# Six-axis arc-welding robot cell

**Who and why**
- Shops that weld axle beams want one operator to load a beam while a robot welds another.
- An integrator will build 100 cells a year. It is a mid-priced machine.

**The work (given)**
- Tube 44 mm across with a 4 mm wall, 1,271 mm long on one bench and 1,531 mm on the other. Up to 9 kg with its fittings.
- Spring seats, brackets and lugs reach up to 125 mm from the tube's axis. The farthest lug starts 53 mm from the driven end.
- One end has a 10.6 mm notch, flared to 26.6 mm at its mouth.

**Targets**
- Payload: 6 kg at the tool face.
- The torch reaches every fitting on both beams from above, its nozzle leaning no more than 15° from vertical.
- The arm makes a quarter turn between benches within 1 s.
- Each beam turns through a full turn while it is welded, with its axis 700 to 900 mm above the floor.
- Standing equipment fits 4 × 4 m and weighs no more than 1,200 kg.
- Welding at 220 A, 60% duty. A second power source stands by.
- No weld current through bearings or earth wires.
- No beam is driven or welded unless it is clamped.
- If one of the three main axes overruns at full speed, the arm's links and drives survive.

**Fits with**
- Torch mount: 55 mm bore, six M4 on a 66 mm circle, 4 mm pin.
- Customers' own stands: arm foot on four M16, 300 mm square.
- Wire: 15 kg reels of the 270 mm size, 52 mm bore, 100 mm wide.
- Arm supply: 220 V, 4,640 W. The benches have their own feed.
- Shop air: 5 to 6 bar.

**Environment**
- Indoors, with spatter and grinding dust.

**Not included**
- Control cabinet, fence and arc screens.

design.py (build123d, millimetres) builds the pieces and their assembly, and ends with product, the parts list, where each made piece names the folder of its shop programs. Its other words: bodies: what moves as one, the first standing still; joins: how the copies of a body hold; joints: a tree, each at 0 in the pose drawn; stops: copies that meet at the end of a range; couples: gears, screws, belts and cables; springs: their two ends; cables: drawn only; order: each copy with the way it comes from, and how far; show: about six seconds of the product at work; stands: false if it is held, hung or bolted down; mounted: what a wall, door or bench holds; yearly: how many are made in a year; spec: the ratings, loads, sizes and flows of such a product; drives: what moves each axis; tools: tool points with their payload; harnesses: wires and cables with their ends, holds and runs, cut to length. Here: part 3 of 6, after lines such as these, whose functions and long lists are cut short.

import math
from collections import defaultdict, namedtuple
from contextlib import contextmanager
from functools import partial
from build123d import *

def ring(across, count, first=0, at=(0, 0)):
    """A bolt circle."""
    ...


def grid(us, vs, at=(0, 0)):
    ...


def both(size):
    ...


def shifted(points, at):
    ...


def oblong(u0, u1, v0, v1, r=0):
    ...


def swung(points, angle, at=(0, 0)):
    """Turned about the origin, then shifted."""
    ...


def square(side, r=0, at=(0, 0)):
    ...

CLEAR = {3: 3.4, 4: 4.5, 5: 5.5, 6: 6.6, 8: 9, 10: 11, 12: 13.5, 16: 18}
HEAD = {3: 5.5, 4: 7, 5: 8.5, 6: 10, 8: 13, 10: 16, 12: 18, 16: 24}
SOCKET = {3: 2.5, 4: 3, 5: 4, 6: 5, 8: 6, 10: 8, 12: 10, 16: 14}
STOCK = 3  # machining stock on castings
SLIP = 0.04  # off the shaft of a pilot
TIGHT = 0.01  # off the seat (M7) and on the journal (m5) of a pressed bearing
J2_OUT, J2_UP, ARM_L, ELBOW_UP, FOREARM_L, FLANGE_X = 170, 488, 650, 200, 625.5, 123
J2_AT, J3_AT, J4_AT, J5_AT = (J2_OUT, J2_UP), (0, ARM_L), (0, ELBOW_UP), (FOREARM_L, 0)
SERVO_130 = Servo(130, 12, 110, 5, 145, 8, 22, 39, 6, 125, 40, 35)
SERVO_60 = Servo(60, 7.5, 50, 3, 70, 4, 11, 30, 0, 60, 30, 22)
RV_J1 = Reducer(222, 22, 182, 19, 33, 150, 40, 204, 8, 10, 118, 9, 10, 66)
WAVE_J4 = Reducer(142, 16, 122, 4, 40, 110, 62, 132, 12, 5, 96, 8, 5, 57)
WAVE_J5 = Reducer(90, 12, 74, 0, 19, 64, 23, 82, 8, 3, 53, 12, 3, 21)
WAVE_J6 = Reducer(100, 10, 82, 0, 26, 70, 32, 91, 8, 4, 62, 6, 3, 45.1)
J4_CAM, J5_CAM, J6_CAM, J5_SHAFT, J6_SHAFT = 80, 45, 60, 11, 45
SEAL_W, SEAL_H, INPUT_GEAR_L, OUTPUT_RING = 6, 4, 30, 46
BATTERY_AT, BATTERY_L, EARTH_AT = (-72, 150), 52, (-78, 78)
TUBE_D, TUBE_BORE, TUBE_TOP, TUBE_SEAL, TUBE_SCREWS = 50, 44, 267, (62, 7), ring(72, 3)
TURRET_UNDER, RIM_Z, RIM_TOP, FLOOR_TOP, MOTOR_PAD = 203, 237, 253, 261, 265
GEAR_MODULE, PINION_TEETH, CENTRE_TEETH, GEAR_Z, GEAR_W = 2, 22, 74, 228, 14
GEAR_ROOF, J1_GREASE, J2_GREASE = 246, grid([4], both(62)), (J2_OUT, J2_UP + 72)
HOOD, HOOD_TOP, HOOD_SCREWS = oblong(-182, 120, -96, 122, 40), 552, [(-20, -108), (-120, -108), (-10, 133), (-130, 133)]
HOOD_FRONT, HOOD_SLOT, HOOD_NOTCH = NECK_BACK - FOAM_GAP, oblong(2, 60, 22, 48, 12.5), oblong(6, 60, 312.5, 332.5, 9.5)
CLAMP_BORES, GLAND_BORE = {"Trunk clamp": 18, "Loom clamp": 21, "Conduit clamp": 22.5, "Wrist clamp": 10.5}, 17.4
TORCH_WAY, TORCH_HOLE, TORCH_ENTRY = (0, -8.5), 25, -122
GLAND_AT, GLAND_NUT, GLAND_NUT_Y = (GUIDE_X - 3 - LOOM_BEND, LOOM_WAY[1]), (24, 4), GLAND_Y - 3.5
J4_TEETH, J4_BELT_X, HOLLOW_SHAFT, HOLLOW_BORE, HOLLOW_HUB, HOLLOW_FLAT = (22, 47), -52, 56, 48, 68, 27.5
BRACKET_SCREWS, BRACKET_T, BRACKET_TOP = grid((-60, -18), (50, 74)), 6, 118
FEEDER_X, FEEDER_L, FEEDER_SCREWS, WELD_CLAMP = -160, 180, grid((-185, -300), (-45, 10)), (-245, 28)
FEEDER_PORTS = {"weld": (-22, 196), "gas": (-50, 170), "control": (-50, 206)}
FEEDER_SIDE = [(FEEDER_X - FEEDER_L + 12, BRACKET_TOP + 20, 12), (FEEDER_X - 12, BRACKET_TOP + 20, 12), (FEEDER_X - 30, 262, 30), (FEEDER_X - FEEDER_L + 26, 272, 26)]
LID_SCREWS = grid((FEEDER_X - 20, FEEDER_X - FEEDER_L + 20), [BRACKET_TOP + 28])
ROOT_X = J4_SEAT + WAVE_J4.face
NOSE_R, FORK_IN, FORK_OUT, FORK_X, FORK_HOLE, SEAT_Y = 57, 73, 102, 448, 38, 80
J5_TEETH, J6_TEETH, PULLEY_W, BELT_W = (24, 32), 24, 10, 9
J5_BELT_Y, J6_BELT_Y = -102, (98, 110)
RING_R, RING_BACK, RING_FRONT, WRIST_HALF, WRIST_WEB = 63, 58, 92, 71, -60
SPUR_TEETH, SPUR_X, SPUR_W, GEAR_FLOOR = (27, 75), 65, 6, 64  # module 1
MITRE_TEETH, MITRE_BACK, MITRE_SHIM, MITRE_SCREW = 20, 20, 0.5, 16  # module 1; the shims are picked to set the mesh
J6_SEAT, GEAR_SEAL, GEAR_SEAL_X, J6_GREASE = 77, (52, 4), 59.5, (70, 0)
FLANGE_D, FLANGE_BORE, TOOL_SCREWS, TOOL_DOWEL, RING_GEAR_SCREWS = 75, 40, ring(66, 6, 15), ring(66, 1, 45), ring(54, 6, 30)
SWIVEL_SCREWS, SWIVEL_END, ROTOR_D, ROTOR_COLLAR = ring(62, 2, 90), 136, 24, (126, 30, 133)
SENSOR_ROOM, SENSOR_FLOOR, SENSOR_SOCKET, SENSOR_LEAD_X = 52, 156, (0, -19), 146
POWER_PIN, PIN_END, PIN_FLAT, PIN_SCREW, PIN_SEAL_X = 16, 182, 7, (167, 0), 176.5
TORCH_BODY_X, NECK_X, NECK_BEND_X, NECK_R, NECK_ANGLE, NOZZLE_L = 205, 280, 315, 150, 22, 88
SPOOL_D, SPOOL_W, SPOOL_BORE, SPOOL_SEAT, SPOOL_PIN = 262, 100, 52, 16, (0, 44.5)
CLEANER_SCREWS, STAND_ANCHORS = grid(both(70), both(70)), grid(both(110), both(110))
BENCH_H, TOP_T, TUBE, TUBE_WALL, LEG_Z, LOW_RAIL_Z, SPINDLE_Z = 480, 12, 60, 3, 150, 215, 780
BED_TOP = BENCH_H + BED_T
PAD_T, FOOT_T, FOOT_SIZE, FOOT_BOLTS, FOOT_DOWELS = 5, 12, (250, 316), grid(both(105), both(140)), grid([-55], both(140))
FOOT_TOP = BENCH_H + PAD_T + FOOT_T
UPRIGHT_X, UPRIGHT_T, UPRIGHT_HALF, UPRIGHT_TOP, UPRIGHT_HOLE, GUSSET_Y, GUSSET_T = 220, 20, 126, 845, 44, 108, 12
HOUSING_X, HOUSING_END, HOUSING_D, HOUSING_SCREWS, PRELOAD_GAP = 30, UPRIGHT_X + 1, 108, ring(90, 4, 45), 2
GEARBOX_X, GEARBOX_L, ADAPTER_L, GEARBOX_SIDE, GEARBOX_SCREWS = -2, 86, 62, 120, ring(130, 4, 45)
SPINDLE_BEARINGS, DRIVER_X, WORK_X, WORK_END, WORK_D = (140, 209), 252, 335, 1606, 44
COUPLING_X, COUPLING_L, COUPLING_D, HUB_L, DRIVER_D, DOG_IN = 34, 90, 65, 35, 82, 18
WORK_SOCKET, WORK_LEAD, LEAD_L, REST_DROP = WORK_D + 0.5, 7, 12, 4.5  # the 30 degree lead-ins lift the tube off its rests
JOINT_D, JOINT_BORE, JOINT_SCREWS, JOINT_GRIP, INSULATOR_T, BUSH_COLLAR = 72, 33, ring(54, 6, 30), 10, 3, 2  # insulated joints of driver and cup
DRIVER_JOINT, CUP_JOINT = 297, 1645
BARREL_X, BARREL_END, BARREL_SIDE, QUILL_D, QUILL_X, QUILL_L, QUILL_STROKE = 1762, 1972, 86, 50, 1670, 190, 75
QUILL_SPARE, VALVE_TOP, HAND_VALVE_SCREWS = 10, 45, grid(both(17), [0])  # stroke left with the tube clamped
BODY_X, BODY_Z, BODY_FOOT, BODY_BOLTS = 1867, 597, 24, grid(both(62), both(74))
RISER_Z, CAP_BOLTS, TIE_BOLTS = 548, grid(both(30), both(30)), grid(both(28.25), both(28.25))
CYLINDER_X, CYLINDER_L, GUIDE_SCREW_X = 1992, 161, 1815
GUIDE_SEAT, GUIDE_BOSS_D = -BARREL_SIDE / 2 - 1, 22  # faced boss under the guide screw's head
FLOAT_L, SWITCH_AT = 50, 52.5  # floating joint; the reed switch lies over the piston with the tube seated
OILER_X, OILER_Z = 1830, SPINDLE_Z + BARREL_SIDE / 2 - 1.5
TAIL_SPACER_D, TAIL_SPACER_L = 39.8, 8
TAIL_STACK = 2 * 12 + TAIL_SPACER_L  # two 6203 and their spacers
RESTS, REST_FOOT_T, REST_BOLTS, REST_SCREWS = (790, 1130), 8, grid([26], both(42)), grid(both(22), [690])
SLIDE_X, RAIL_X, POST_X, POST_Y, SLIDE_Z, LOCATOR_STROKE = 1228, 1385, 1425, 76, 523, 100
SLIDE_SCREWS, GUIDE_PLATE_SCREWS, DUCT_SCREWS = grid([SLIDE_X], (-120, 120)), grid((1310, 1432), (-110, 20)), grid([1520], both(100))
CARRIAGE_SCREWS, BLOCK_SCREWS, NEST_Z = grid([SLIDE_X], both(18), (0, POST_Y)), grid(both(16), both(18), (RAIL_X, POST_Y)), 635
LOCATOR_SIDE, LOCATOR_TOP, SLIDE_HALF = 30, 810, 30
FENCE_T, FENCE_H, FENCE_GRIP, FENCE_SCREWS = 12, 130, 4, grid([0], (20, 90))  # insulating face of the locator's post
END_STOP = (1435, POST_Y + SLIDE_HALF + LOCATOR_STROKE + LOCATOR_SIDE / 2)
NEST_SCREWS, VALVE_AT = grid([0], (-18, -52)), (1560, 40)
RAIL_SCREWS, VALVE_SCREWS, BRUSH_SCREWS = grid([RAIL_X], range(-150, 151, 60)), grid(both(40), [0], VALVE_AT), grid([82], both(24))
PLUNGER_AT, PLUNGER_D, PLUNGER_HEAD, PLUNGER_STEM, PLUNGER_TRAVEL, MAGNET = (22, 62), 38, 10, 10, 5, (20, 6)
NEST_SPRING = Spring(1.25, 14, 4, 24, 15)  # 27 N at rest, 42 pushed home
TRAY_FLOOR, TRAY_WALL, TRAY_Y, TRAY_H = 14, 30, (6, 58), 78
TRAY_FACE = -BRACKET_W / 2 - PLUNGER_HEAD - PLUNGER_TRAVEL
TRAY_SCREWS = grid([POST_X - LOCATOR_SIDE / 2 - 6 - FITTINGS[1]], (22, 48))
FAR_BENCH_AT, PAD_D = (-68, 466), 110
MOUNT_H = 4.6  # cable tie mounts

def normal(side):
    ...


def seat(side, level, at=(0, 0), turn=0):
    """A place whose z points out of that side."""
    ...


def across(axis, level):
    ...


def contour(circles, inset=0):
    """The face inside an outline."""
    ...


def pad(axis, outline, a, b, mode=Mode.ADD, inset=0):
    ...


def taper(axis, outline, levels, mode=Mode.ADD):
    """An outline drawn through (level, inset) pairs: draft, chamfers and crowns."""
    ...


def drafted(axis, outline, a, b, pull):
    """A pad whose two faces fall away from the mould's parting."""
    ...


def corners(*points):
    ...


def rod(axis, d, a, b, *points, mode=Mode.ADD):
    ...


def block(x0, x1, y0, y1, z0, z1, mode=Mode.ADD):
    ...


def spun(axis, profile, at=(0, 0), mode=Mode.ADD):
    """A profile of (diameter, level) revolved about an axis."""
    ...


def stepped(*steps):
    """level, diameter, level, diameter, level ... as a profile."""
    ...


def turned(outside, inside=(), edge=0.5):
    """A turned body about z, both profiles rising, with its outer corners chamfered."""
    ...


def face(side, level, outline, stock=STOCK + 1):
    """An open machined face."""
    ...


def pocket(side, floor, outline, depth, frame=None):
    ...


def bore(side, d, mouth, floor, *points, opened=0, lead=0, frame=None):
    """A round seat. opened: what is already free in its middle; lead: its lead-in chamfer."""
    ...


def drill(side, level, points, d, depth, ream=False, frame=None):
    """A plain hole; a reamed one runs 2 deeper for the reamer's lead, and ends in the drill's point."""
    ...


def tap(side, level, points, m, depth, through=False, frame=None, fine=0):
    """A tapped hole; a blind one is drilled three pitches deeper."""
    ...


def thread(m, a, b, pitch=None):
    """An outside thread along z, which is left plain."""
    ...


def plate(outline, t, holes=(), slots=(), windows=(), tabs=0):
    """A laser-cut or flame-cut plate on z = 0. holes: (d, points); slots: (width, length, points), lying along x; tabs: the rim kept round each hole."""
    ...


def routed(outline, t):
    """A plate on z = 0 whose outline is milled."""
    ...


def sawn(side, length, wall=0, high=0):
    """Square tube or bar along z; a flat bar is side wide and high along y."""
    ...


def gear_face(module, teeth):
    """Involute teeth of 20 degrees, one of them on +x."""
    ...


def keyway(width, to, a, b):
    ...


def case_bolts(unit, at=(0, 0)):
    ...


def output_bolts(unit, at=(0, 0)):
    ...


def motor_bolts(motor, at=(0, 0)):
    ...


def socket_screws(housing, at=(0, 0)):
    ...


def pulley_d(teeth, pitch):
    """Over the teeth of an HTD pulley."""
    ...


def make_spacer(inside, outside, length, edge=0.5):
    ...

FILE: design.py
def make_upright():
    """Seat and recess are cut after welding. The front spindle bearing stands proud of its housing and pilots it in the recess, against a wave spring."""
    with BuildPart() as upright:
        low, high = FOOT_TOP - SPINDLE_Z, UPRIGHT_TOP - SPINDLE_Z - 30
        plate(corners((-UPRIGHT_HALF, low), (UPRIGHT_HALF, low), (UPRIGHT_HALF - 30, high, 30), (30 - UPRIGHT_HALF, high, 30)), UPRIGHT_T, [(UPRIGHT_HOLE, [(0, 0)])])
        bore("-Z", HOUSING_D + 4, 0, HOUSING_END - UPRIGHT_X, opened=42)
        bore("-Z", 52, HOUSING_END - UPRIGHT_X, SPINDLE_BEARINGS[1] + 15 + PRELOAD_GAP - UPRIGHT_X, opened=42, lead=0.5)
        drill("-Z", 0, HOUSING_SCREWS, CLEAR[8], UPRIGHT_T)
        tap("-Z", 0, BRUSH_SCREWS, 6, UPRIGHT_T, through=True)
    return upright.part


def make_gusset():
    with BuildPart() as gusset:
        plate(corners((-182, 0), (0, 0), (0, 325), (-18, 325), (-182, 18)), GUSSET_T)
    return gusset.part


def make_spindle_housing():
    """The bearings' outer rings slide in its H7 bore; a wave spring keeps them on the shoulder, which takes the quill's thrust."""
    length, shoulder = HOUSING_END - HOUSING_X, SPINDLE_BEARINGS[0] - HOUSING_X
    with BuildPart() as housing:
        turned(stepped(0, HOUSING_D, length), stepped(0, 72, shoulder - 4, 46, shoulder, 52, length), 1)
        tap("+Z", length, HOUSING_SCREWS, 8, 18)
        tap("-Z", 0, HOUSING_SCREWS, 8, 18)
        pocket("-X", -22, oblong(-25, 25, 6, 90, 10.5), 33)  # window over the coupling
    return housing.part


def make_gearbox_flange():
    length = HOUSING_X - GEARBOX_X
    with BuildPart() as flange:
        turned(stepped(0, 148, length, 72 - SLIP, length + 3), stepped(0, 110, 6, 44, length + 3), 1)
        drill("-Z", 6, HOUSING_SCREWS, CLEAR[8], length - 6)
        bore("-Z", 14, 6, 15, *HOUSING_SCREWS)
        drill("-Z", 0, GEARBOX_SCREWS, CLEAR[8], length)
        bore("+Z", 14, length, length - 9, *GEARBOX_SCREWS)
    return flange.part


def make_spindle():
    rear, front = SPINDLE_BEARINGS[0], SPINDLE_BEARINGS[1] + 15
    with BuildPart() as spindle:
        turned(stepped(COUPLING_X + COUPLING_L - HUB_L, 22, rear - 16, 24, rear - 4, 21.6, rear - 1, 25 + TIGHT, front, 33, front + 4, 41, DRIVER_X, JOINT_BORE - SLIP, 292), edge=0.8)
        thread(24, rear - 16, rear - 4, 1.5)
        pocket("+X", 7.5, oblong(-3, 3, 90.5, 122.5, 2.9), 4)  # keyseats
        pocket("+X", 11.5, oblong(-5, 5, 256, 288, 4.9), 5.5)
    return spindle.part


def make_bearing_spacer(inside=25.2, outside=32):
    return make_spacer(inside, outside, SPINDLE_BEARINGS[1] - SPINDLE_BEARINGS[0] - 15)


def make_outer_spacer():
    """Between the outer rings, as long as the one between the inner rings"""
    return make_bearing_spacer(45, 51.8)


def insulated_holes(side, back, joint):
    """For the screws of an insulated joint, each in its bush."""
    floor = joint + JOINT_GRIP * sum(normal(side))
    bore(side, 12.5, back, floor, *JOINT_SCREWS)
    drill(side, floor, JOINT_SCREWS, 8.2, JOINT_GRIP)


def make_driver_hub():
    """Keyed to the spindle, against its collar."""
    length = DRIVER_JOINT - DRIVER_X
    with BuildPart() as hub:
        turned(stepped(0, JOINT_D, length), stepped(0, JOINT_BORE, length))
        keyway(10, 19.8, 0, length)
        tap("-X", -JOINT_D / 2, [(0, 22)], 8, 21, through=True)
        insulated_holes("-Z", 0, length)
    return hub.part


def make_insulator():
    """Keeps the weld current out of the bearings and the earth wires."""
    with BuildPart() as disc:
        turned(stepped(-3, JOINT_BORE - SLIP, 0, JOINT_D, INSULATOR_T, JOINT_BORE - SLIP, INSULATOR_T + 3))
        drill("+Z", INSULATOR_T, JOINT_SCREWS, CLEAR[6], INSULATOR_T)
    return disc.part


def make_work_driver():
    """The tube bottoms in its socket, and a sunk screw drives it by the notch in its end. The earth brush runs on its bare outside."""
    floor = WORK_X - DRIVER_JOINT - INSULATOR_T
    end = floor + 35
    with BuildPart() as driver:
        turned(stepped(0, DRIVER_D, end), [*stepped(0, JOINT_BORE, floor, WORK_SOCKET, end - LEAD_L), (WORK_SOCKET + 2 * WORK_LEAD, end)])
        tap("-Z", 0, JOINT_SCREWS, 6, 12)
        tap("+Y", DRIVER_D / 2, [(0, floor + DOG_IN)], 10, 20, through=True)
    return driver.part


def make_riser_web():
    with BuildPart() as web:
        plate(oblong(-85, 85, 0, RISER_Z - FOOT_TOP), 20)
    return web.part

def make_riser_top():
    with BuildPart() as top:
        outline = oblong(-88, 88, -118, 118, 6)
        plate(outline, FOOT_T + STOCK)
        tap("+Z", FOOT_T + STOCK, BODY_BOLTS, 10, FOOT_T + STOCK, through=True)
        face("+Z", FOOT_T, outline, STOCK)
    return top.part


def make_height_block():
    """Faced to bring the quill to the spindle's height."""
    height = BODY_Z - RISER_Z - FOOT_T
    with BuildPart() as packing:
        block(-75, 75, -95, 95, 0, height + 2)
        face("+Z", height, oblong(-75, 75, -95, 95), 2)
        drill("+Z", height, BODY_BOLTS, CLEAR[10], height)
    return packing.part


def tailstock_body_skin():
    """About the middle of its foot."""
    axis, front, back = SPINDLE_Z - BODY_Z, BARREL_X - BODY_X, BARREL_END - BODY_X
    with BuildPart() as skin:
        taper("Y", oblong(-78, 78, -STOCK, BODY_FOOT, 3), [(-90, 1.6), (0, 0), (90, 1.6)])
        loft([across("Z", z) * contour([(x0 + 9, 8 - half, 8), (x1 - 9, 8 - half, 8), (x1, 0, 0), (x1 - 9, half - 8, 8), (x0 + 9, half - 8, 8), (x0, 0, 0)])
              for z, x0, x1, half in ((20, -74, 74, 62), (90, -62, 62, 42), (axis - 36, -70, 58, 36))], ruled=True)
        taper("Y", oblong(front - STOCK, back + STOCK, axis - BARREL_SIDE / 2, axis + BARREL_SIDE / 2, 5), [(-BARREL_SIDE / 2, 3), (3 - BARREL_SIDE / 2, 0.8), (0, 0), (BARREL_SIDE / 2 - 3, 0.8), (BARREL_SIDE / 2, 3)])
        drafted("X", corners((-86, 20), (86, 20), (38, 120), (-38, 120)), -51, -37, "Y")  # rib
        taper("Y", [(GUIDE_SCREW_X - BODY_X, axis, GUIDE_BOSS_D / 2)], [(GUIDE_SEAT - 2, 0.5), (GUIDE_SEAT + 2, -0.5)])
    return skin.part


def tailstock_body_room():
    with BuildPart() as room:
        spun("X", [(0, -150), *stepped(-150, QUILL_D - 8, -19), *stepped(-7, QUILL_D + 6, 150), (0, 150)], (0, SPINDLE_Z - BODY_Z))  # the cone leads the quill in from behind
        loft([across("Z", z) * contour(oblong(x0, x1, *both(half), 8)) for z, x0, x1, half in ((-40, -56, 54, 46), (20, -60, 58, 48), (90, -51, 51, 31), (132, -54, 48, 27))], ruled=True)
    return room.part


def make_tailstock_body():
    axis, front, back = (0, SPINDLE_Z - BODY_Z), BARREL_X - BODY_X, BARREL_END - BODY_X
    with BuildPart() as body:
        add(tailstock_body_skin())
        add(tailstock_body_room(), mode=Mode.SUBTRACT)
        face("-Z", 0, oblong(-81, 81, -91, 91))
        drill("-Z", 0, BODY_BOLTS, CLEAR[10], BODY_FOOT)
        bore("+Z", 18, BODY_FOOT + 1, BODY_FOOT - STOCK, *BODY_BOLTS)
        face("-X", front, square(BARREL_SIDE + 2, at=axis))
        bore("-X", QUILL_D, front, -9, axis, opened=QUILL_D - 12, lead=1)
        tap("-X", front, shifted(CAP_BOLTS, axis), 6, 12)
        face("+X", back, square(BARREL_SIDE + 2, at=axis))
        tap("+X", back, shifted(TIE_BOLTS, axis), 8, 22)
        guide, oiler = (GUIDE_SCREW_X - BODY_X, axis[1]), (OILER_X - BODY_X, 0)
        face("-Y", GUIDE_SEAT, square(GUIDE_BOSS_D + 2, at=guide), 2)
        tap("-Y", GUIDE_SEAT, [guide], 12, 21, through=True)
        bore("+Z", 12, OILER_Z - BODY_Z + 2, OILER_Z - BODY_Z, oiler)
        drill("+Z", OILER_Z - BODY_Z, [oiler], 8, 8, ream=True)
        drill("+Z", OILER_Z - BODY_Z, [oiler], 3, (BARREL_SIDE - QUILL_D) / 2)
    return body.part


def make_quill_cap():
    with BuildPart() as cap:
        plate(square(BARREL_SIDE - 2, 5), 10, [(QUILL_D + 0.6, [(0, 0)])])
        drill("+Z", 10, CAP_BOLTS, CLEAR[6], 10)
    return cap.part


def make_cylinder_plate():
    with BuildPart() as spacer:
        plate(oblong(*both(BARREL_SIDE / 2 - 1), 1 - BARREL_SIDE / 2, VALVE_TOP, 5), CYLINDER_X - BARREL_END, [(46, [(0, 0)])])
        tap("+Y", VALVE_TOP, shifted(HAND_VALVE_SCREWS, (0, 10)), 5, 10)
        drill("+Z", CYLINDER_X - BARREL_END, TIE_BOLTS, CLEAR[8], CYLINDER_X - BARREL_END)
    return spacer.part


def make_quill():
    guide = GUIDE_SCREW_X - QUILL_X + QUILL_SPARE
    with BuildPart() as quill:
        turned(stepped(0, QUILL_D - 0.06, QUILL_L), edge=1)
        bore("-Z", 40, 0, TAIL_STACK, lead=0.5)  # H7: the arbor slides in with its bearings on
        bore("-Z", 33, TAIL_STACK, TAIL_STACK + 4)
        tap("+Z", QUILL_L, [(0, 0)], 16, 25, fine=1.5)
        pocket("-X", 9 - QUILL_D / 2, oblong(-6.2, 6.2, guide - QUILL_STROKE - 8, guide + 8, 6.1), 9.5)  # for the guide screw
        tap("-X", -QUILL_D / 2, [(0, TAIL_STACK / 2)], 4, 6, through=True)  # a set screw on the outer spacer keeps the arbor in
    return quill.part


def make_tail_arbor():
    joint = CUP_JOINT + INSULATOR_T - QUILL_X
    with BuildPart() as arbor:
        turned(stepped(joint, JOINT_D, -2, 22, 0, 17 + TIGHT, TAIL_STACK + 2))
        bore("-Z", JOINT_BORE, joint, joint + 4, lead=0.5)
        insulated_holes("+Z", -2, joint)
    return arbor.part


def make_tail_inner_spacer():
    return make_spacer(17.2, 23, TAIL_SPACER_L, 0.3)


def make_tail_outer_spacer():
    return make_spacer(33, TAIL_SPACER_D, TAIL_SPACER_L, 0.3)


def make_tail_cup():
    floor = WORK_END - CUP_JOINT
    nose = floor - 22
    with BuildPart() as cup:
        turned([(66, nose), (84, nose + 24), (84, 0)], [(WORK_SOCKET + 2 * WORK_LEAD, nose), *stepped(nose + LEAD_L, WORK_SOCKET, floor, JOINT_BORE, 0)])
        tap("+Z", 0, JOINT_SCREWS, 6, 12)
    return cup.part


def make_rest_foot():
    with BuildPart() as foot:
        plate(oblong(-18, 46, -60, 60, 5), REST_FOOT_T, [(CLEAR[8], REST_BOLTS)])
    return foot.part


def make_rest_post():
    with BuildPart() as post:
        plate(corners((-52, BED_TOP + REST_FOOT_T), (52, BED_TOP + REST_FOOT_T), (38, 718, 6), (-38, 718, 6)), 12)
        tap("+Z", 12, REST_SCREWS, 8, 12, through=True)
    return post.part


def upright_slots(screws):
    return [[(y, z + up, CLEAR[8] / 2) for up in both(3)] for y, z in screws]


def make_rest_head():
    """A 90 degree V that carries the tube only while it is loaded: clamped, the tube turns 3 clear of both flanks. It is of laminate, so that no weld current passes even if a bent tube touches."""
    apex, mouth = SPINDLE_Z - REST_DROP - WORK_D / math.sqrt(2), 23
    with BuildPart() as head:
        routed(corners((-40, 672, 6), (40, 672, 6), (38, apex + mouth - 6, 6), (-38, apex + mouth - 6, 6)), 12)
        pocket("+Z", -0.5, swung(oblong(0, 40, 0, 40, 4.5), 45, (0, apex)), 12.5)
        for at in REST_SCREWS:
            pocket("+Z", -0.5, shifted(oblong(*both(CLEAR[8] / 2), *both(CLEAR[8] / 2 + 2), 4.4), at), 12.5)  # slots set its height
    return head.part


def make_setting_foot():
    with BuildPart() as foot:
        plate(oblong(-38, 38, -60, 60, 4), REST_FOOT_T, [(8, [(26, -48)])])
    return foot.part


def make_setting_blade():
    with BuildPart() as blade:
        plate(oblong(-38, 38, 0, 132), 12)
        drill("+Z", 12, grid([27], (68, 88, 108)), 6, 12)
    return blade.part


def make_guide_plate():
    ear = END_STOP[1] + LOCATOR_SIDE / 2 - 4
    with BuildPart() as guide:
        plate([(1294, -194, 4), (1446, -194, 4), (1446, ear, 4), (1420, ear, 4), (1412, 202, -4), (1294, 194, 4)], 8, [(8, [*GUIDE_PLATE_SCREWS, (1424, -45)])], [(9, 38, [(1343, -104)])])
        tap("+Z", 8, RAIL_SCREWS, 5, 8, through=True)
        tap("+Z", 8, [END_STOP], 8, 8, through=True)
    return guide.part


def make_end_stop():
    """The slide comes back against it."""
    with BuildPart() as stop:
        sawn(LOCATOR_SIDE, SLIDE_Z - BED_TOP)
        drill("-Z", 0, [(0, 0)], CLEAR[8], SLIDE_Z - BED_TOP)
    return stop.part


def make_locator_slide():
    with BuildPart() as slide:
        plate(oblong(SLIDE_X - 20, POST_X + 42, POST_Y - SLIDE_HALF, POST_Y + SLIDE_HALF, 5), 8)
        drill("+Z", 8, CARRIAGE_SCREWS + BLOCK_SCREWS, 6, 8)
    return slide.part


def make_locator_post():
    """Its upper end carries the fence for the spring seat."""
    top, step_y = LOCATOR_TOP - SLIDE_Z - 8, FENCE_T - LOCATOR_SIDE / 2
    with BuildPart() as post:
        sawn(LOCATOR_SIDE, LOCATOR_TOP - SLIDE_Z - 8)
        tap("-X", -LOCATOR_SIDE / 2, shifted(NEST_SCREWS, (0, NEST_Z - SLIDE_Z - 8)), 8, 14)
        pocket("-Y", step_y, oblong(*both(LOCATOR_SIDE / 2 + 7), top - FENCE_H, top + 7, 6.5), FENCE_T)
        tap("-Y", step_y, shifted(FENCE_SCREWS, (0, top - FENCE_H)), 5, 10)
    return post.part


def make_locator_fence():
    """Keeps the weld current out of the locator's post if a fitting touches it; its screws are sunk."""
    with BuildPart() as fence:
        routed(oblong(*both(LOCATOR_SIDE / 2), 0, FENCE_H), FENCE_T)
        bore("+Z", 10, FENCE_T, FENCE_GRIP, *FENCE_SCREWS)
        drill("+Z", FENCE_GRIP, FENCE_SCREWS, CLEAR[5], FENCE_GRIP)
    return fence.part


def make_locator_nest():
    """Carries the tray; slots set its height."""
    with BuildPart() as nest:
        plate(corners((-13, -68, 2), (12, -67, 3), (12, -3, 3), (-77, -3, 3), (-77, -10, 3)), 12, windows=upright_slots(NEST_SCREWS))
        tap("+Y", 0, [(y - POST_Y, 6) for _, y in TRAY_SCREWS], 5, 11)
    return nest.part


def make_nest_tray():
    """Carries the plunger, and insulates the locator's rail from the weld current. It stays clear of the axle bracket, also while the tube lies on its rests."""
    (front, back), spring_floor = TRAY_Y, TRAY_FACE + PLUNGER_TRAVEL - NEST_SPRING.fitted
    with BuildPart() as tray:
        block(TRAY_FACE - TRAY_WALL, 6, front, back, 0, TRAY_H)
        pocket("+Z", TRAY_FLOOR, oblong(TRAY_FACE, 20, front - 12, back + 12, 10.5), TRAY_H - TRAY_FLOOR)
        bore("+Z", 10, TRAY_FLOOR, TRAY_FLOOR - 6, *TRAY_SCREWS)
        drill("+Z", TRAY_FLOOR - 6, TRAY_SCREWS, CLEAR[5], TRAY_FLOOR - 6)
        bore("+X", NEST_SPRING.outer + 2, TRAY_FACE, spring_floor, PLUNGER_AT)
        drill("+X", spring_floor, [PLUNGER_AT], PLUNGER_STEM, spring_floor - TRAY_FACE + TRAY_WALL, ream=True)
    return tray.part


def make_nest_plunger():
    """Its magnet holds a loose bracket in place for tacking, and its nut sets that place. A bracket that is tacked already pushes it back, endwise or by its 30 degree cone,
    so the driver is the tube's only rigid stop."""
    back = PLUNGER_HEAD + PLUNGER_TRAVEL + TRAY_WALL
    with BuildPart() as plunger:
        turned([(MAGNET[0] + 4, 0), *stepped(4, PLUNGER_D, PLUNGER_HEAD, PLUNGER_STEM - 0.1, back - 3, 6, back, 8, back + 14)])
        thread(8, back, back + 14)
        bore("-Z", MAGNET[0] + 0.1, 0, MAGNET[1])
    return plunger.part


def make_nest_spring():
    return make_ring(NEST_SPRING.outer - 2 * NEST_SPRING.wire, NEST_SPRING.outer, NEST_SPRING.fitted)


# ======== Standard parts
def hexagon(flats):
    return corners(*ring(flats / math.cos(math.pi / 6), 6))


def make_cap_screw(m, length):
    with BuildPart() as screw:
        spun("Z", [(0, -length), (m - 0.8, -length), *stepped(0.4 - length, m, 0, HEAD[m], 0.9 * m), (0.9 * HEAD[m], m), (0, m)])
        pad("Z", hexagon(SOCKET[m]), 0.45 * m, m, Mode.SUBTRACT)
    return screw.part


def make_button_screw(m, length):
    head, high = {4: 7.6, 5: 9.5, 6: 10.5}[m], 0.55 * m
    with BuildPart() as screw:
        spun("Z", [(0, -length), *stepped(-length, m, 0, head, 0.15 * high), (0.9 * head, 0.45 * high), (0.6 * head, high), (0, high)])
        pad("Z", hexagon(SOCKET[m - 1]), 0.4 * high, high, Mode.SUBTRACT)
    return screw.part


def make_hex_bolt(m, length):
    with BuildPart() as bolt:
        rod("Z", m, -length, 0)
        pad("Z", hexagon({10: 16, 16: 24}[m]), 0, {10: 6.4, 16: 10}[m])
    return bolt.part


def make_set_screw(m, length):
    with BuildPart() as screw:
        spun("Z", [(0, -length), (0.76 * m, -length), (m, 0.12 * m - length), (m, 0), (0, 0)])
        pad("Z", hexagon(m / 2), -0.39 * length, 0, Mode.SUBTRACT)
    return screw.part


def make_nut(m, height, flats=None):
    with BuildPart() as nut:
        pad("Z", hexagon(flats or 1.5 * m), 0, height)
        rod("Z", m, 0, height, mode=Mode.SUBTRACT)
    return nut.part


def make_lock_nut():
    """M8, with a nylon insert."""
    with BuildPart() as nut:
        pad("Z", hexagon(13), 0, 6.8)
        spun("Z", [(0, 6), (12.2, 6), (12.2, 8.3), (10.4, 9.2), (0, 9.2)])
        rod("Z", 8, 0, 9.2, mode=Mode.SUBTRACT)
    return nut.part


def make_ring_nut(m, pitch, outside, height):
    with BuildPart() as nut:
        turned(stepped(0, outside, height), edge=1)
        rod("Z", outside / 5, 2, height, *ring(1.1 * outside, 8), mode=Mode.SUBTRACT)  # finger grips
        tap("+Z", height, [(0, 0)], m, height, through=True, fine=pitch)
    return nut.part


def make_ring(inside, outside, width):
    """A washer, a spacer, or one ring of a bearing, whose balls and cage are left out"""
    with BuildPart() as annulus:
        spun("Z", [(inside, 0), (outside, 0), (outside, width), (inside, width)])
    return annulus.part


def make_wave_spring():
    """One open turn with four waves, drawn 0.2 higher than its gap."""
    def section(turn):
        z = (PRELOAD_GAP - 0.3) * (1 - math.cos(math.radians(4 * turn))) / 2
        return Rot(0, 0, turn) * (across("Y", 0) * contour(oblong(22.2, 25.7, z, z + 0.5)))
    with BuildPart() as spring:
        loft([section(turn) for turn in range(0, 346, 15)], ruled=True)
    return spring.part


def make_insulating_bush():
    with BuildPart() as bush:
        turned(stepped(0.2 - JOINT_GRIP, 8, 0, 12, BUSH_COLLAR), stepped(0.2 - JOINT_GRIP, 6.2, BUSH_COLLAR), 0)
    return bush.part


def make_inner_ring(inside, outside, width):
    return make_ring(inside, inside + 0.32 * (outside - inside), width)


def make_outer_ring(inside, outside, width):
    return make_ring(inside + 0.32 * (outside - inside) + SLIP, outside, width)


def make_oil_seal(shaft, housing=0, width=SEAL_W):
    """Drawn free: the lip 1 under the shaft, the rubber rim 0.3 over its housing."""
    outside = housing + 0.3 if housing else shaft + 2 * SEAL_H
    with BuildPart() as seal:
        spun("Z", [(outside - 2.4, 0), (outside, 0), (outside, width), (shaft + 1, width), (shaft - 1, 2), (shaft - 1, 1), (shaft + 2.4, 1), (shaft + 3, width - 1.5), (outside - 2.4, width - 1.5)])
    return seal.part


def make_sealing_cap(housing, width):
    """Drawn free: the rubber rim 0.3 over its housing."""
    with BuildPart() as cap:
        turned(stepped(0, housing + 0.3, width))
        rod("Z", housing - 3, 1.5, width, mode=Mode.SUBTRACT)
    return cap.part


def make_o_ring(inside, cord):
    with BuildPart() as o_ring:
        Torus((inside + cord) / 2, cord / 2)
    return o_ring.part


def make_dowel(d, length):
    with BuildPart() as dowel:
        turned(stepped(0, d, length), edge=min(d / 10, 1))
    return dowel.part


def make_key(width, height, length):
    with BuildPart() as key:
        with BuildSketch():
            SlotOverall(length, width, 90)
        extrude(amount=height)
    return key.part


def clamp_eye(d):
    """Where a cable clamp's eye lies from its screw."""
    return (d / 2 + 12, d / 2 + 2.5)


def make_cable_clamp(d):
    with BuildPart() as clamp:
        rod("Y", d + 5, -8, 8, clamp_eye(d))
        block(-8, clamp_eye(d)[0] + 2, -8, 8, 0, 4)
        rod("Y", d, -8, 8, clamp_eye(d), mode=Mode.SUBTRACT)
        rod("Z", CLEAR[6], 0, 4, mode=Mode.SUBTRACT)
    return clamp.part


def make_cable_bush(hole, lip=0):
    """Its collar lies on z = 0, and its rib is drawn free. lip: the bore of a membrane that closes round the cable."""
    membrane = [(hole - 4, -3), (lip, -2), (lip, -1), (hole - 4, 0)] if lip else []
    with BuildPart() as bush:
        turned([(hole - 1, -9), (hole + 0.8, -6), (hole + 0.8, -3), (hole - 0.2, -2), (hole - 0.2, 0), (hole + 6, 0), (hole + 6, 3)], [(hole - 4, -9), *membrane, (hole - 4, 1), (hole, 3)])
    return bush.part


def make_loom_gland():
    """Grips and seals the end of the conduit."""
    with BuildPart() as gland:
        turned(stepped(-10, 20, 0, 23, 20), edge=1)
        pad("Z", hexagon(GLAND_NUT[0]), 0, 5)
        spun("Z", [(0, -10), *stepped(-10, 15, 4, GLAND_BORE, 20), (0, 20)], mode=Mode.SUBTRACT)
        thread(20, -10, 0, 1.5)
    return gland.part


def make_gland_nut():
    flats, height = GLAND_NUT
    with BuildPart() as nut:
        pad("Z", hexagon(flats), 0, height)
        tap("+Z", height, [(0, 0)], 20, height, through=True, fine=1.5)
    return nut.part


def make_edge_trim(axis, slot, low, high):
    """Clipped over the edge of a slot in the hood, which it closes round the cables"""
    with BuildPart() as trim:
        pad(axis, slot, low - 2, high + 2, inset=-5)
        pad(axis, slot, low + 0.2, high - 0.2, Mode.SUBTRACT, -6)
        pad(axis, slot, low - 1, high + 1, inset=0.3)
        pad(axis, slot, low - 2, high + 2, Mode.SUBTRACT, 2.5)
        block(HOOD_FRONT - 0.2, 80, -120, 120, FLOOR_TOP, HOOD_TOP + 2, Mode.SUBTRACT)
    return trim.part


def make_grease_plug():
    with BuildPart() as plug:
        turned(stepped(-8, 8, 0, 13, 3))
        pad("Z", hexagon(4), -1, 3, Mode.SUBTRACT)
        thread(8, -8, 0)
    return plug.part


def make_ball_oiler():
    with BuildPart() as oiler:
        turned(stepped(-8, 8.02, 0, 10, 1), edge=0.3)
        spun("Z", [(0, 0.6), (4, 0), (4, 1), (0, 1)], mode=Mode.SUBTRACT)
    return oiler.part


def make_levelling_foot():
    with BuildPart() as foot:
        spun("Z", [(0, 0), (PAD_D, 0), (PAD_D, 8), (PAD_D - 16, 16), (34, 24), (30, 40), (20, 40), (20, LEG_Z + 20), (0, LEG_Z + 20)])
        thread(20, 40, LEG_Z + 20)
    return foot.part


# ======== Servo motors: flange face on z = 0, shaft along +z, sockets toward +x
def motor_section(motor):
    """Square, with the corners notched for the screws."""
    half, notch = motor.frame / 2, motor.circle / math.sqrt(8) - HEAD[motor.bolt] / 2 - 1.5
    quarter = [(half, notch), (notch + 3, notch), (notch, notch + 3), (notch, half)]
    return corners(*((u * c - v * s, u * s + v * c) for c, s in ((1, 0), (0, 1), (-1, 0), (0, -1)) for u, v in quarter))


def motor_sockets(motor):
    """Mouths of the power and the encoder socket."""
    return [(motor.frame / 2 + 5, 0, -motor.stator - motor.brake / 2), (motor.frame / 2 + 5, 0, -motor.stator - motor.brake - motor.encoder / 2)]


def make_stator(motor):
    with BuildPart() as stator:
        pad("Z", square(motor.frame, motor.frame / 7), -motor.flange, 0)
        pad("Z", motor_section(motor), -motor.stator, -motor.flange)
        rod("Z", motor.pilot - SLIP, 0, motor.spigot)
        spun("Z", [(0, -motor.stator), *stepped(-motor.stator, motor.shaft + 0.1, 8 - motor.stator, motor.frame / 2 + 1, -motor.flange - 4, motor.shaft + 0.1, 6), (0, 6)], mode=Mode.SUBTRACT)
        rod("Z", CLEAR[motor.bolt], -motor.flange, 0, *motor_bolts(motor), mode=Mode.SUBTRACT)
    return stator.part


def make_rotor(motor):
    with BuildPart() as rotor:
        turned(stepped(-motor.stator - motor.brake - 8, motor.shaft, 10 - motor.stator, motor.frame / 2, -motor.flange - 6, motor.shaft, motor.reach))
        if motor.key:
            block(0, motor.shaft / 2 + 2.5, *both(motor.key / 2), motor.reach - 25, motor.reach - 2)
            tap("+Z", motor.reach, [(0, 0)], 5, 14)
        else:
            block(motor.shaft / 2 - 1, motor.shaft, *both(motor.shaft), 8, motor.reach, Mode.SUBTRACT)
    return rotor.part


def make_brake(motor):
    x, _, z = motor_sockets(motor)[0]
    with BuildPart() as brake:
        pad("Z", motor_section(motor), -motor.stator - motor.brake, -motor.stator)
        pad("X", oblong(-11, 11, z - 11, z + 11, 3), x - 6, x)
        rod("Z", motor.shaft + 1, -motor.stator - motor.brake, -motor.stator, mode=Mode.SUBTRACT)
    return brake.part


def make_encoder(motor):
    (x, _, z), front = motor_sockets(motor)[1], -motor.stator - motor.brake
    with BuildPart() as encoder:
        taper("Z", square(0.86 * motor.frame, 0.33 * motor.frame), [(front - motor.encoder, 4), (front - motor.encoder + 3, 1), (front, 0)])
        pad("X", oblong(-9, 9, z - 8, z + 8, 3), motor.frame / 3, x)
        rod("Z", motor.shaft + 1, front - 10, front, mode=Mode.SUBTRACT)
    return encoder.part


def make_ribbed_encoder(motor):
    """The spindle motor's cap: fluted, with a sunk screw in each corner."""
    front, screws_at = -motor.stator - motor.brake, ring(0.86 * motor.frame, 4, 45)
    with BuildPart() as encoder:
        add(make_encoder(motor))
        for turn in (90, 180, 270):
            rod("Z", 7, front - motor.encoder, front - 6, *swung([(56.5 - v * v / 300, v) for v in range(-24, 25, 12)], turn), mode=Mode.SUBTRACT)
        rod("Z", 14, front - motor.encoder, front - 8, *screws_at, mode=Mode.SUBTRACT)
        with Locations(*(seat("-Z", front - 8, at) for at in screws_at)):
            add(make_cap_screw(5, 1))
    return encoder.part


# ======== Reducers: back of the case's flange on z = 0, output toward +z
def make_reducer_case(unit, shaft=0):
    """A cycloidal unit is open behind and has an O-ring on its spigot; a strain wave unit is closed round its input shaft."""
    groove = () if shaft else (-unit.back / 2 - 1.4, unit.body - 3.2, -unit.back / 2 + 1.4, unit.body - SLIP)
    spigot = (-unit.back, unit.body - SLIP, *groove) if unit.back else ()
    race = (2.95, unit.out + 5, unit.thick - 2.95)
    with BuildPart() as case:
        turned(stepped(*spigot, 0, unit.flange, unit.thick, unit.body - SLIP, unit.nose),
               stepped(-unit.back, (shaft or unit.out) + 0.06, *race, unit.out + 0.06, unit.nose - SEAL_W, unit.out + 2 * SEAL_H, unit.nose), 0.3)
        rod("Z", CLEAR[unit.bolt], 0, unit.thick, *case_bolts(unit), mode=Mode.SUBTRACT)
    return case.part


def make_reducer_output(unit, cam=0):
    """cam: the diameter of a strain wave unit's wave generator."""
    tail, room = ((), (3, cam + 0.1, unit.thick - 0.95)) if cam else ((-unit.back, unit.out - SLIP), (-unit.back,))
    with BuildPart() as output:
        turned(stepped(*tail, 3, unit.out + 4.9, unit.thick - 3, unit.out - SLIP, unit.face), stepped(*room, unit.bore, unit.face), 0.3)
        tap("+Z", unit.face, output_bolts(unit), unit.out_bolt, 2 * unit.out_bolt + 3)
    return output.part


def make_centre_gear():
    """Input of the hollow J1 reducer, from the underside of its teeth."""
    with BuildPart() as gear:
        extrude(gear_face(GEAR_MODULE, CENTRE_TEETH), GEAR_W, dir=(0, 0, 1))
        turned(stepped(-34, RV_J1.bore - 0.1, 0, 70, GEAR_ROOF - GEAR_Z, 65 + TIGHT, GEAR_ROOF - GEAR_Z + 9.5))
        rod("Z", TUBE_D + 4, -34, 30, mode=Mode.SUBTRACT)
    return gear.part


def make_input_gear(unit, motor, length):
    """Keyed to the motor shaft and drawn onto its end by a screw."""
    mouth = motor.reach - 28
    with BuildPart() as gear:
        turned(stepped(mouth, unit.bore - 1, motor.reach + 6, 18, motor.reach + length), stepped(mouth, motor.shaft + 0.02, motor.reach, CLEAR[5], motor.reach + length))
        keyway(motor.key, motor.shaft / 2 + 2.8, mouth, motor.reach)
    return gear.part


def make_hollow_wave_generator():
    end = ROOT_X - J4_BELT_X - 24
    with BuildPart() as generator:
        turned(stepped(-WAVE_J4.back, HOLLOW_SHAFT, 3, J4_CAM, WAVE_J4.thick - 1, HOLLOW_SHAFT - 0.02, end), stepped(-WAVE_J4.back, HOLLOW_BORE, end))
        for turn in (0, -90):
            pad("Z", swung(oblong(HOLLOW_FLAT, 30, -8, 8), turn), end - 15, end - 3, Mode.SUBTRACT)  # flats for the pulley's screws
    return generator.part


def make_wave_generator():
    end = J5_BELT_Y + SEAT_Y + WAVE_J5.thick - 6
    with BuildPart() as generator:
        turned(stepped(end, J5_SHAFT, 3, J5_CAM, WAVE_J5.thick - 1, WAVE_J5.bore - 0.1, WAVE_J5.nose))
        block(4.5, 6, -6, 6, end, -4, Mode.SUBTRACT)
    return generator.part


def make_j6_wave_generator():
    """Hollow, with a collar for its gear."""
    tail, collar, end = RING_BACK + 1 - J6_SEAT, SPUR_X + SPUR_W - J6_SEAT, WAVE_J6.face - 1
    with BuildPart() as generator:
        turned(stepped(tail, J6_SHAFT, collar, 62, -0.5, J6_SHAFT, 3, J6_CAM, WAVE_J6.thick - 1, J6_SHAFT, end), stepped(tail, FLANGE_BORE, end))
        tap("-Z", collar, RING_GEAR_SCREWS, 3, -0.5 - collar, through=True)
    return generator.part


def make_pulley(teeth, pitch, shaft, screw, flanged=True, boss=0):
    """An HTD pulley about the middle of its teeth, with a set screw from +x."""
    tip, half = pulley_d(teeth, pitch), PULLEY_W / 2
    with BuildPart() as pulley:
        with BuildSketch():
            Circle(tip / 2)
            with PolarLocations(tip / 2 - 0.1 * pitch, teeth):
                Circle(0.3 * pitch, mode=Mode.SUBTRACT)
        extrude(amount=half, both=True)
        for hand in (-1, 1) if flanged else ():
            rod("Z", tip + 5, hand * half, hand * (half + 1))
        if boss:
            rod("Z", 12, -half - boss, -half)
        rod("Z", shaft + 0.02, -10, 10, mode=Mode.SUBTRACT)
        if flanged and shaft == SERVO_60.shaft:
            block(shaft / 2 - 0.99, shaft / 2 + 0.5, -3.5, 3.5, -half, half)  # bears on the flat of the motor shaft
        tap("+X", tip / 2, [(0, 0)], screw, (tip - shaft) / 2 + 1, through=True)
    return pulley.part


def make_belt(pitch, *wheels):
    """wheels: (place, teeth). The belt's own teeth are left out"""
    outline = [(*at, pulley_d(teeth, pitch) / 2) for at, teeth in wheels]
    with BuildPart() as belt:
        pad("Z", outline, *both(BELT_W / 2), inset=-0.4 * pitch)
        pad("Z", outline, *both(BELT_W / 2), Mode.SUBTRACT)
    return belt.part


def make_mitre_gear():
    """Module 1, with the cones' apex at the origin and the hub toward +z."""
    heel = MITRE_TEETH / 2
    with BuildPart() as gear:
        spun("Z", [(8.02, 7.6), (12.8, 7.6), (14.9, 6.55), (21.2, 9.35), (21.2, 9.6), (17, 11.6), (17, MITRE_BACK - 1), (12, MITRE_BACK - 1), (12, MITRE_BACK), (8.02, MITRE_BACK)])
        gap = [Vector(heel + out * 0.707, side, heel - out * 0.707) for out, side in ((-1.25, -0.5), (0, -0.86), (1.3, -1.5), (1.3, 1.5), (0, 0.86), (-1.25, 0.5))]
        with PolarLocations(0, MITRE_TEETH):
            add(Solid.make_loft([Wire.make_polygon([p * share for p in gap]) for share in (0.6, 1.15)]), mode=Mode.SUBTRACT)
        tap("+X", 8.5, [(0, MITRE_SCREW)], 4, 5.5, through=True)
    return gear.part


def make_gearbox_case():
    """Output face on z = 0."""
    with BuildPart() as case:
        pad("Z", square(GEARBOX_SIDE, 14), -GEARBOX_L, 0)
        pad("Z", square(GEARBOX_SIDE), -57, -56, Mode.SUBTRACT)  # seam between the two stages
        pad("Z", square(GEARBOX_SIDE, 14), -57, -56, inset=0.8)
        for corner in grid(both(GEARBOX_SIDE / 2), both(GEARBOX_SIDE / 2)):
            pad("Z", square(44, 8, corner), -GEARBOX_L, -20, Mode.SUBTRACT)  # flutes for the tie screws
        with Locations(*(seat("-Z", -20, at) for at in GEARBOX_SCREWS)):
            add(make_cap_screw(8, 1))
        rod("Z", 110 - SLIP, 0, 5)
        spun("Z", [(0, -GEARBOX_L), *stepped(-GEARBOX_L, 40.1, -40, 80.1, -12, 35.1, 5), (0, 5)], mode=Mode.SUBTRACT)
        tap("+Z", 0, GEARBOX_SCREWS, 8, 15)
    return case.part


def make_gearbox_adapter():
    """Motor face on z = 0."""
    side = SERVO_130.frame
    with BuildPart() as adapter:
        loft([across("Z", z) * contour(square(side, r)) for z, r in ((0, 12), (ADAPTER_L - 12, 12), (ADAPTER_L, 34))], ruled=True)
        spun("Z", [(0, 0), *stepped(0, SERVO_130.pilot, 6, 40.1, ADAPTER_L - 10, 52.1, ADAPTER_L), (0, ADAPTER_L)], mode=Mode.SUBTRACT)
        rod("Y", 14, -side / 2, 3 - side / 2, (24, 26), mode=Mode.SUBTRACT)  # plug over the input hub
        tap("-Z", 0, motor_bolts(SERVO_130), 8, 16)
    return adapter.part


def make_gearbox_output():
    end = COUPLING_X + HUB_L - GEARBOX_X
    with BuildPart() as output:
        turned(stepped(-39.95, 80, -12.05, 35, 8, 25, end))
        block(0, 15.5, -4, 4, end - 30, end - 2)
    return output.part


def make_gearbox_input():
    end = ADAPTER_L + GEARBOX_L - 40.5
    with BuildPart() as sun:
        turned(stepped(8, 40, ADAPTER_L - 9.95, 52, ADAPTER_L - 0.05, 40, end), stepped(8, SERVO_130.shaft + 0.02, end))
        keyway(SERVO_130.key, 13.8, 8, end)
    return sun.part


def make_coupling_hub(shaft, key, to):
    with BuildPart() as hub:
        turned(stepped(0, COUPLING_D, HUB_L), stepped(0, shaft + 0.02, HUB_L), 1)
        keyway(key, to, 0, HUB_L)
        tap("-X", -COUPLING_D / 2, [(0, HUB_L / 2)], 8, (COUPLING_D - shaft) / 2 + 1, through=True)
    return hub.part


# ======== Welding gear. The torch lies along x of the wrist.
def make_collision_sensor():
    with BuildPart() as sensor:
        spun("X", [(0, FLANGE_X), (96, FLANGE_X), (96, FLANGE_X + 6), (84, FLANGE_X + 16), (82, 158), (56, 163), (56, TORCH_BODY_X), (0, TORCH_BODY_X)])
        pad("Z", oblong(178, 200, 20, 38, 4), -4, 4)  # clamp lug
        spun("X", [(0, FLANGE_X), *stepped(FLANGE_X, 55, FLANGE_X + 4, SENSOR_ROOM, SENSOR_FLOOR), (POWER_PIN + 2, SENSOR_FLOOR), *stepped(SENSOR_FLOOR + 2, POWER_PIN, PIN_END + 0.5, 5, TORCH_BODY_X),
                   (0, TORCH_BODY_X)], mode=Mode.SUBTRACT)  # room for the switch's lead, then the socket for the swivel's pin
        tap("-Y", -28, [PIN_SCREW], 6, 21, through=True)
        rod("X", CLEAR[4], FLANGE_X, FLANGE_X + 8, *TOOL_SCREWS, mode=Mode.SUBTRACT)
        rod("X", 8, FLANGE_X + 8, TORCH_BODY_X, *TOOL_SCREWS, mode=Mode.SUBTRACT)
        rod("X", 4.02, FLANGE_X, FLANGE_X + 6, *TOOL_DOWEL, mode=Mode.SUBTRACT)
    return sensor.part


def rotor_steps(play=0):
    """The rotor inside its case."""
    start, d, stop = ROTOR_COLLAR
    return start - play / 2, d + play, stop + play / 2, ROTOR_D + play


def make_torch_swivel():
    """The half that stays with the wrist and carries the torch cable."""
    room = stepped(*rotor_steps(0.1), SWIVEL_END)
    with BuildPart() as swivel:
        spun("X", [(36, RING_BACK - 3), *stepped(RING_BACK - 3, 70, RING_BACK, 38, SWIVEL_END), *room[::-1], (3, room[0][1]), (3, FLANGE_X), (22, FLANGE_X), (34, FLANGE_X - 20), (34, RING_BACK)])
        rod("X", CLEAR[3], RING_BACK - 3, RING_BACK, *SWIVEL_SCREWS, mode=Mode.SUBTRACT)
        block(RING_BACK - 3, RING_BACK, 24, 40, -40, 40, Mode.SUBTRACT)
    return swivel.part


def make_swivel_rotor():
    """The half that turns with the torch. A set screw drives its pin and clamps it in the torch for the weld current."""
    pin = POWER_PIN - SLIP
    with BuildPart() as rotor:
        spun("X", [(5, ROTOR_COLLAR[0]), *stepped(*rotor_steps(), SENSOR_FLOOR - 0.5, pin, PIN_SEAL_X - 1.4, POWER_PIN - 3.2, PIN_SEAL_X + 1.4, pin, PIN_END - 1), (pin - 2, PIN_END), (5, PIN_END)])
        block(PIN_SCREW[0] - 4, PIN_SCREW[0] + 4, -POWER_PIN, -PIN_FLAT, *both(POWER_PIN), Mode.SUBTRACT)
    return rotor.part


def make_torch_body():
    with BuildPart() as body:
        spun("X", [(0, TORCH_BODY_X), (52, TORCH_BODY_X), (46, 236), (42, 240), (42, 248), (52, 252), (52, 270), (34, NECK_X), (0, NECK_X)])
        pad("Y", corners((212, 20), (218, 20), (226, 36), (276, 40), (276, 45), (222, 42)), -3, 3)  # lever that locks the neck
    return body.part

NECK_END = Pos(NECK_BEND_X, 0, -NECK_R) * Rot(0, NECK_ANGLE, 0) * Pos(0, 0, NECK_R)


def make_torch_neck():
    with BuildPart() as neck:
        rod("X", 17, NECK_X, NECK_BEND_X)
        revolve(across("X", NECK_BEND_X) * contour([(0, 0, 8.5)]), Axis((NECK_BEND_X, 0, -NECK_R), (0, 1, 0)), NECK_ANGLE)
    return neck.part


def make_torch_tip():
    with BuildPart() as tip:
        spun("X", [(0, 0), *stepped(0, 18, 16, 14, 40, 8, NOZZLE_L - 2, 1.2, NOZZLE_L + 14), (0, NOZZLE_L + 14)])
    return tip.part


def make_torch_nozzle():
    with BuildPart() as nozzle:
        spun("X", [(14, 16), (20, 16), (21, NOZZLE_L - 14), (17, NOZZLE_L), (14, NOZZLE_L)])
    return nozzle.part


def make_feeder_body():
    with BuildPart() as feeder:
        taper("Y", FEEDER_SIDE, [(-86, 11), (-70, 2), (-50, 0), (-5, 0)])
        pad("Z", oblong(FEEDER_X - FEEDER_L + 20, FEEDER_X - 10, -58, 58, 6), BRACKET_TOP, BRACKET_TOP + 8)  # insulating foot
        block(WELD_CLAMP[0] - 25, WELD_CLAMP[0] + 25, -60, 60, BRACKET_TOP, BRACKET_TOP + 3, Mode.SUBTRACT)
        rod("Z", 26, 285, 310, (FEEDER_X - 110, -18))  # pressure knob
        rod("X", 14, FEEDER_X - FEEDER_L - 14, FEEDER_X - FEEDER_L + 1, (-14, 232))  # wire inlet
        rod("X", 18, FEEDER_X - FEEDER_L - 4, FEEDER_X - FEEDER_L + 4, *FEEDER_PORTS.values())
        rod("X", 36, FEEDER_X, FEEDER_X + 8, *shifted([TORCH_WAY], J4_AT))  # torch socket
        tap("-Z", BRACKET_TOP, FEEDER_SCREWS, 6, 8, through=True)
        tap("+Y", -5, LID_SCREWS, 5, 12)
    return feeder.part


def make_feeder_lid():
    with BuildPart() as lid:
        taper("Y", FEEDER_SIDE, [(-5, 0), (52, 0), (64, 8)])
        pad("Z", corners((FEEDER_X + 1, 42), (FEEDER_X + 1, 65), (FEEDER_X - 30, 65)), BRACKET_TOP + 44, 300, Mode.SUBTRACT)  # corner facet
        pad("X", corners((14, 227, 2), (44, 227, 2), (32, 247, 2), (8, 247, 2)), FEEDER_X - 6, FEEDER_X, Mode.SUBTRACT)  # vent
        block(FEEDER_X - 70, FEEDER_X - 30, -5, 18, 286, 300, Mode.SUBTRACT)
        pad("Z", oblong(FEEDER_X - 66, FEEDER_X - 34, -5, 14, 3), 286, 293)  # latch
        rod("Y", CLEAR[5], -5, 5, *LID_SCREWS, mode=Mode.SUBTRACT)
        rod("Y", 10, 5, 64, *LID_SCREWS, mode=Mode.SUBTRACT)
    return lid.part


def make_spool_axle():
    with BuildPart() as axle:
        turned(stepped(0, 60, 12, 24, SPOOL_SEAT + SPOOL_W + 8, 36, SPOOL_SEAT + SPOOL_W + 12))
        tap("-Z", 0, grid(both(22), [0]), 8, 12, through=True)
    return axle.part


def make_spool_hub():
    """The reel slips on over the driving pin, and a hand nut holds it."""
    end = SPOOL_SEAT + SPOOL_W + 12
    with BuildPart() as hub:
        turned(stepped(12, 104, SPOOL_SEAT, SPOOL_BORE - 0.5, end - 16, 48, end), stepped(12, 24.1, end - 4, 37, end))
        rod("Z", 10, SPOOL_SEAT, SPOOL_SEAT + 12, SPOOL_PIN)
        thread(48, end - 16, end, 2)
    return hub.part


def make_spool_reel():
    with BuildPart() as reel:
        turned(stepped(0, SPOOL_D, 4, 180, SPOOL_W - 4, SPOOL_D, SPOOL_W), stepped(0, SPOOL_BORE, SPOOL_W))
        rod("Z", 44, 0, SPOOL_W, *ring(118, 6), mode=Mode.SUBTRACT)
        rod("Z", 11, 0, SPOOL_W, SPOOL_PIN, mode=Mode.SUBTRACT)
    return reel.part


def make_conduit_coupling():
    with BuildPart() as coupling:
        turned([*stepped(-26, 12, 0, 20, 22), (13, 70)], stepped(-26, 3, 70))
        thread(12, -26, 0)
    return coupling.part


def make_panel_socket(housing):
    half = housing.screws / 2
    with BuildPart() as socket:
        pad("Z", oblong(*both(half + 16), -28.5, 28.5, 6), 12, 24)  # a locking lever at each end
        block(*both(half + 11), -21.5, 21.5, 12, 24, Mode.SUBTRACT)
        block(*both(half - 26), -30, 30, 12, 24, Mode.SUBTRACT)
        pad("Z", oblong(*both(half + 5), -21.5, 21.5, 4), 0, 4)
        pad("Z", oblong(*both(half - 5), -21.5, 21.5, 4), 4, 29)
        pad("Z", oblong(*both(half - 12.5), -17, 17, 4), -14, 0)
        rod("Z", CLEAR[4], 0, 4, *socket_screws(housing), mode=Mode.SUBTRACT)
    return socket.part


def make_tie_mount():
    with BuildPart() as mount:
        pad("Z", square(19, 2), 0, 1.6)
        block(-4.5, 4.5, -3, 3, 1.6, MOUNT_H)
        block(-2.6, 2.6, -3, 3, 1.6, MOUNT_H - 1.2, Mode.SUBTRACT)
    return mount.part


def make_battery():
    """Held by a nut behind the panel. The cell comes out under the screw cap, from outside, while the controller feeds the encoders."""
    with BuildPart() as holder:
        turned(stepped(-BATTERY_L, 18, -18, 20, 0, 26, 4, 22, 14))
        block(-1, 1, -11, 11, 12, 14, Mode.SUBTRACT)  # coin slot
        thread(20, -18, 0, 1.5)
    return holder.part


def make_earth_brush():
    """On the upright's face."""
    track = DRIVER_JOINT + INSULATOR_T + 4 - UPRIGHT_X - UPRIGHT_T
    with BuildPart() as brush:
        pad("Z", oblong(70, 94, -34, 34, 5), 0, 6)
        block(52, 94, -13, 13, 0, track + 22)
        block(30, 52, -12, 12, track, track + 20)
        rod("Z", DRIVER_D - SLIP, 0, track + 22, mode=Mode.SUBTRACT)
        rod("Z", CLEAR[6], 0, 6, *BRUSH_SCREWS, mode=Mode.SUBTRACT)
    return brush.part


# The power source stands with the middle of its front edge at the origin.
def make_welder_case():
    with BuildPart() as case:
        taper("X", corners((30, 85, 30), (560, 85, 30), (545, 570, 45), (110, 575, 45), (30, 548, 30)), [(-166, 26), (-150, 8), (-112, 0), (112, 0), (150, 8), (166, 26)])
        block(-170, 170, -5, 600, 170, 330, Mode.SUBTRACT)
        block(-105, 105, -5, 70, 75, 606, Mode.SUBTRACT)
        block(-150, 150, 70, 570, 160, 340)
        with Locations(Pos(105, 480, 634) * Rot(90, 0, 0), Pos(-70, 130, 638) * Rot(90, 0, 0)):
            Torus(18, 5)  # lifting eyes
    return case.part


WELDER_SOCKETS = grid((-88, 16, 80), [110])


def make_welder_front():
    with BuildPart() as front:
        pad("X", corners((4, 85, 10), (70, 75), (70, 606), (40, 596, 10), (4, 560, 10)), -105, 105)
        pad("Z", corners((-112, 6, 10), (112, 6, 10), (156, 36, 10), (156, 570, 10), (-156, 570, 10), (-156, 36, 10)), 170, 330)
        block(-150, 150, 70, 570, 160, 340, Mode.SUBTRACT)
        block(-98, 98, -10, 4, 360, 552, Mode.SUBTRACT)
        for z in range(176, 330, 38):
            block(-100, 100, -10, 22, z, z + 20, Mode.SUBTRACT)  # louvres
        rod("Y", 40, -22, 0, *WELDER_SOCKETS)
    return front.part


def make_welder_panel():
    with BuildPart() as panel:
        block(-98, 98, 0, 4, 360, 552)
        for x, width in ((-62, 24), (-28, 50), (28, 50)):
            block(x, x + width, 0, 4, 500, 532, Mode.SUBTRACT)  # displays
        rod("Y", 40, -20, 0, (68, 440))
        rod("Y", 12, -3, 0, *grid(range(-76, 30, 25), [410]))
    return panel.part


def make_welder_side(hand):
    with BuildPart() as side:
        pad("X", oblong(44, 556, 86, 578, 20), 166 * hand, 168 * hand)
        rod("X", 9, 168 * hand, 171 * hand, *grid((60, 540), (104, 345, 560)))  # screw heads
    return side.part


def make_welder_plinth():
    with BuildPart() as plinth:
        pad("Z", oblong(-165, 165, 5, 585, 12), 0, 55)
        block(-90, 90, 0, 590, 0, 14, Mode.SUBTRACT)
    return plinth.part


# The torch cleaner stands with its screws about the origin.
def make_cleaner_housing():
    with BuildPart() as housing:
        pad("X", corners((-95, 0), (100, 0), (92, 262, 8), (-60, 268, 8), (-87, 246, 8)), -85, 100)
        block(100, 112, -90, 95, 0, 228)
        block(-232, -105, -125, -20, 140, 238)  # guard of the nozzle clamp
        block(-170, -85, -60, 70, 170, 264)
        block(-104, 10, -100, -40, 12, 236, Mode.SUBTRACT)
        rod("Z", 46, 205, 270, (-186, -104), mode=Mode.SUBTRACT)
        pad("Y", [(-186, 228, 23), (-186, 250, 23)], -126, -104, Mode.SUBTRACT)
        rod("Y", 9, -96, -90, (62, 238), mode=Mode.SUBTRACT)  # sunk cover screw
        pad("Y", shifted(hexagon(3), (62, 238)), -90, -87, Mode.SUBTRACT)
        tap("-Z", 0, CLEANER_SCREWS, 8, 12, through=True)
    return housing.part


def make_cleaner_cylinder():
    with BuildPart() as cylinder:
        pad("X", oblong(-128, -40, 156, 236, 8), -102, -8)
        for z in range(168, 230, 17):
            block(-102, -8, -130, -124, z, z + 5, Mode.SUBTRACT)
    return cylinder.part


def make_cleaner_hoses():
    """The valve block, and its two hoses to the clamp cylinder."""
    with BuildPart() as hoses:
        block(-104, -60, -126, -95, 0, 30)
        for y, radius in ((-118, 70), (-104, 52)):
            rod("Z", 8, 30, 72, (-20 - radius, y))
            revolve(across("Z", 72) * contour([(-20 - radius, y, 4)]), Axis((-20, y, 72), (0, 1, 0)), 90)
            pad("Z", square(12, 3, (-15, y)), 66 + radius, 156)  # elbow fitting
    return hoses.part


def make_cleaner_reamer():
    with BuildPart() as reamer:
        spun("Z", [(0, 0), *stepped(0, 76, 50, 60, 140), (0, 140)], (-150, -62))
    return reamer.part


def make_cleaner_sprayer():
    with BuildPart() as sprayer:
        spun("Z", [(0, 274), (74, 274), (78, 312), (68, 312), (66, 284), (0, 284)], (56, 40))
        rod("Z", 16, 272.4, 274, (56, 46))
    return sprayer.part


# ======== Air parts
def make_cylinder_barrel():
    with BuildPart() as barrel:
        pad("Z", square(70, 9), 0, CYLINDER_L)
        for z in (0, CYLINDER_L - 30):
            pad("Z", square(76, 7), z, z + 30)
        spun("Z", [(0, 0), *stepped(0, 20.1, 30, 63, 55 + QUILL_STROKE), (0, 55 + QUILL_STROKE)], mode=Mode.SUBTRACT)
        rod("Z", CLEAR[8], 0, CYLINDER_L, *TIE_BOLTS, mode=Mode.SUBTRACT)
    return barrel.part


def make_cylinder_switch():
    with BuildPart() as switch:
        block(-3, 3, -41, -35, SWITCH_AT - 14, SWITCH_AT + 14)
    return switch.part


def make_pressure_switch():
    """In the rear cap, where it feels the air that clamps the tube. Its wires run along the barrel and join the reed switch's lead."""
    with BuildPart() as sensor:
        rod("Y", 22, -66, -38, (0, CYLINDER_L - 15))
        block(-1.5, 1.5, -41, -38, SWITCH_AT + 14, CYLINDER_L - 15)
    return sensor.part


def make_cylinder_rod():
    """ISO 15552 rod end: M16 x 1.5, 32 long, and flats of 17."""
    end = QUILL_X + QUILL_L + FLOAT_L - CYLINDER_X - 22
    with BuildPart() as piston:
        turned(stepped(end, 16, end + 32, 20, 30 + QUILL_SPARE, 62.9, 55 + QUILL_SPARE))
        thread(16, end, end + 32, 1.5)
        for turn in (0, 180):
            pad("Z", swung(oblong(8.5, 11, -8, 8), turn), end + 32, end + 39, Mode.SUBTRACT)
    return piston.part
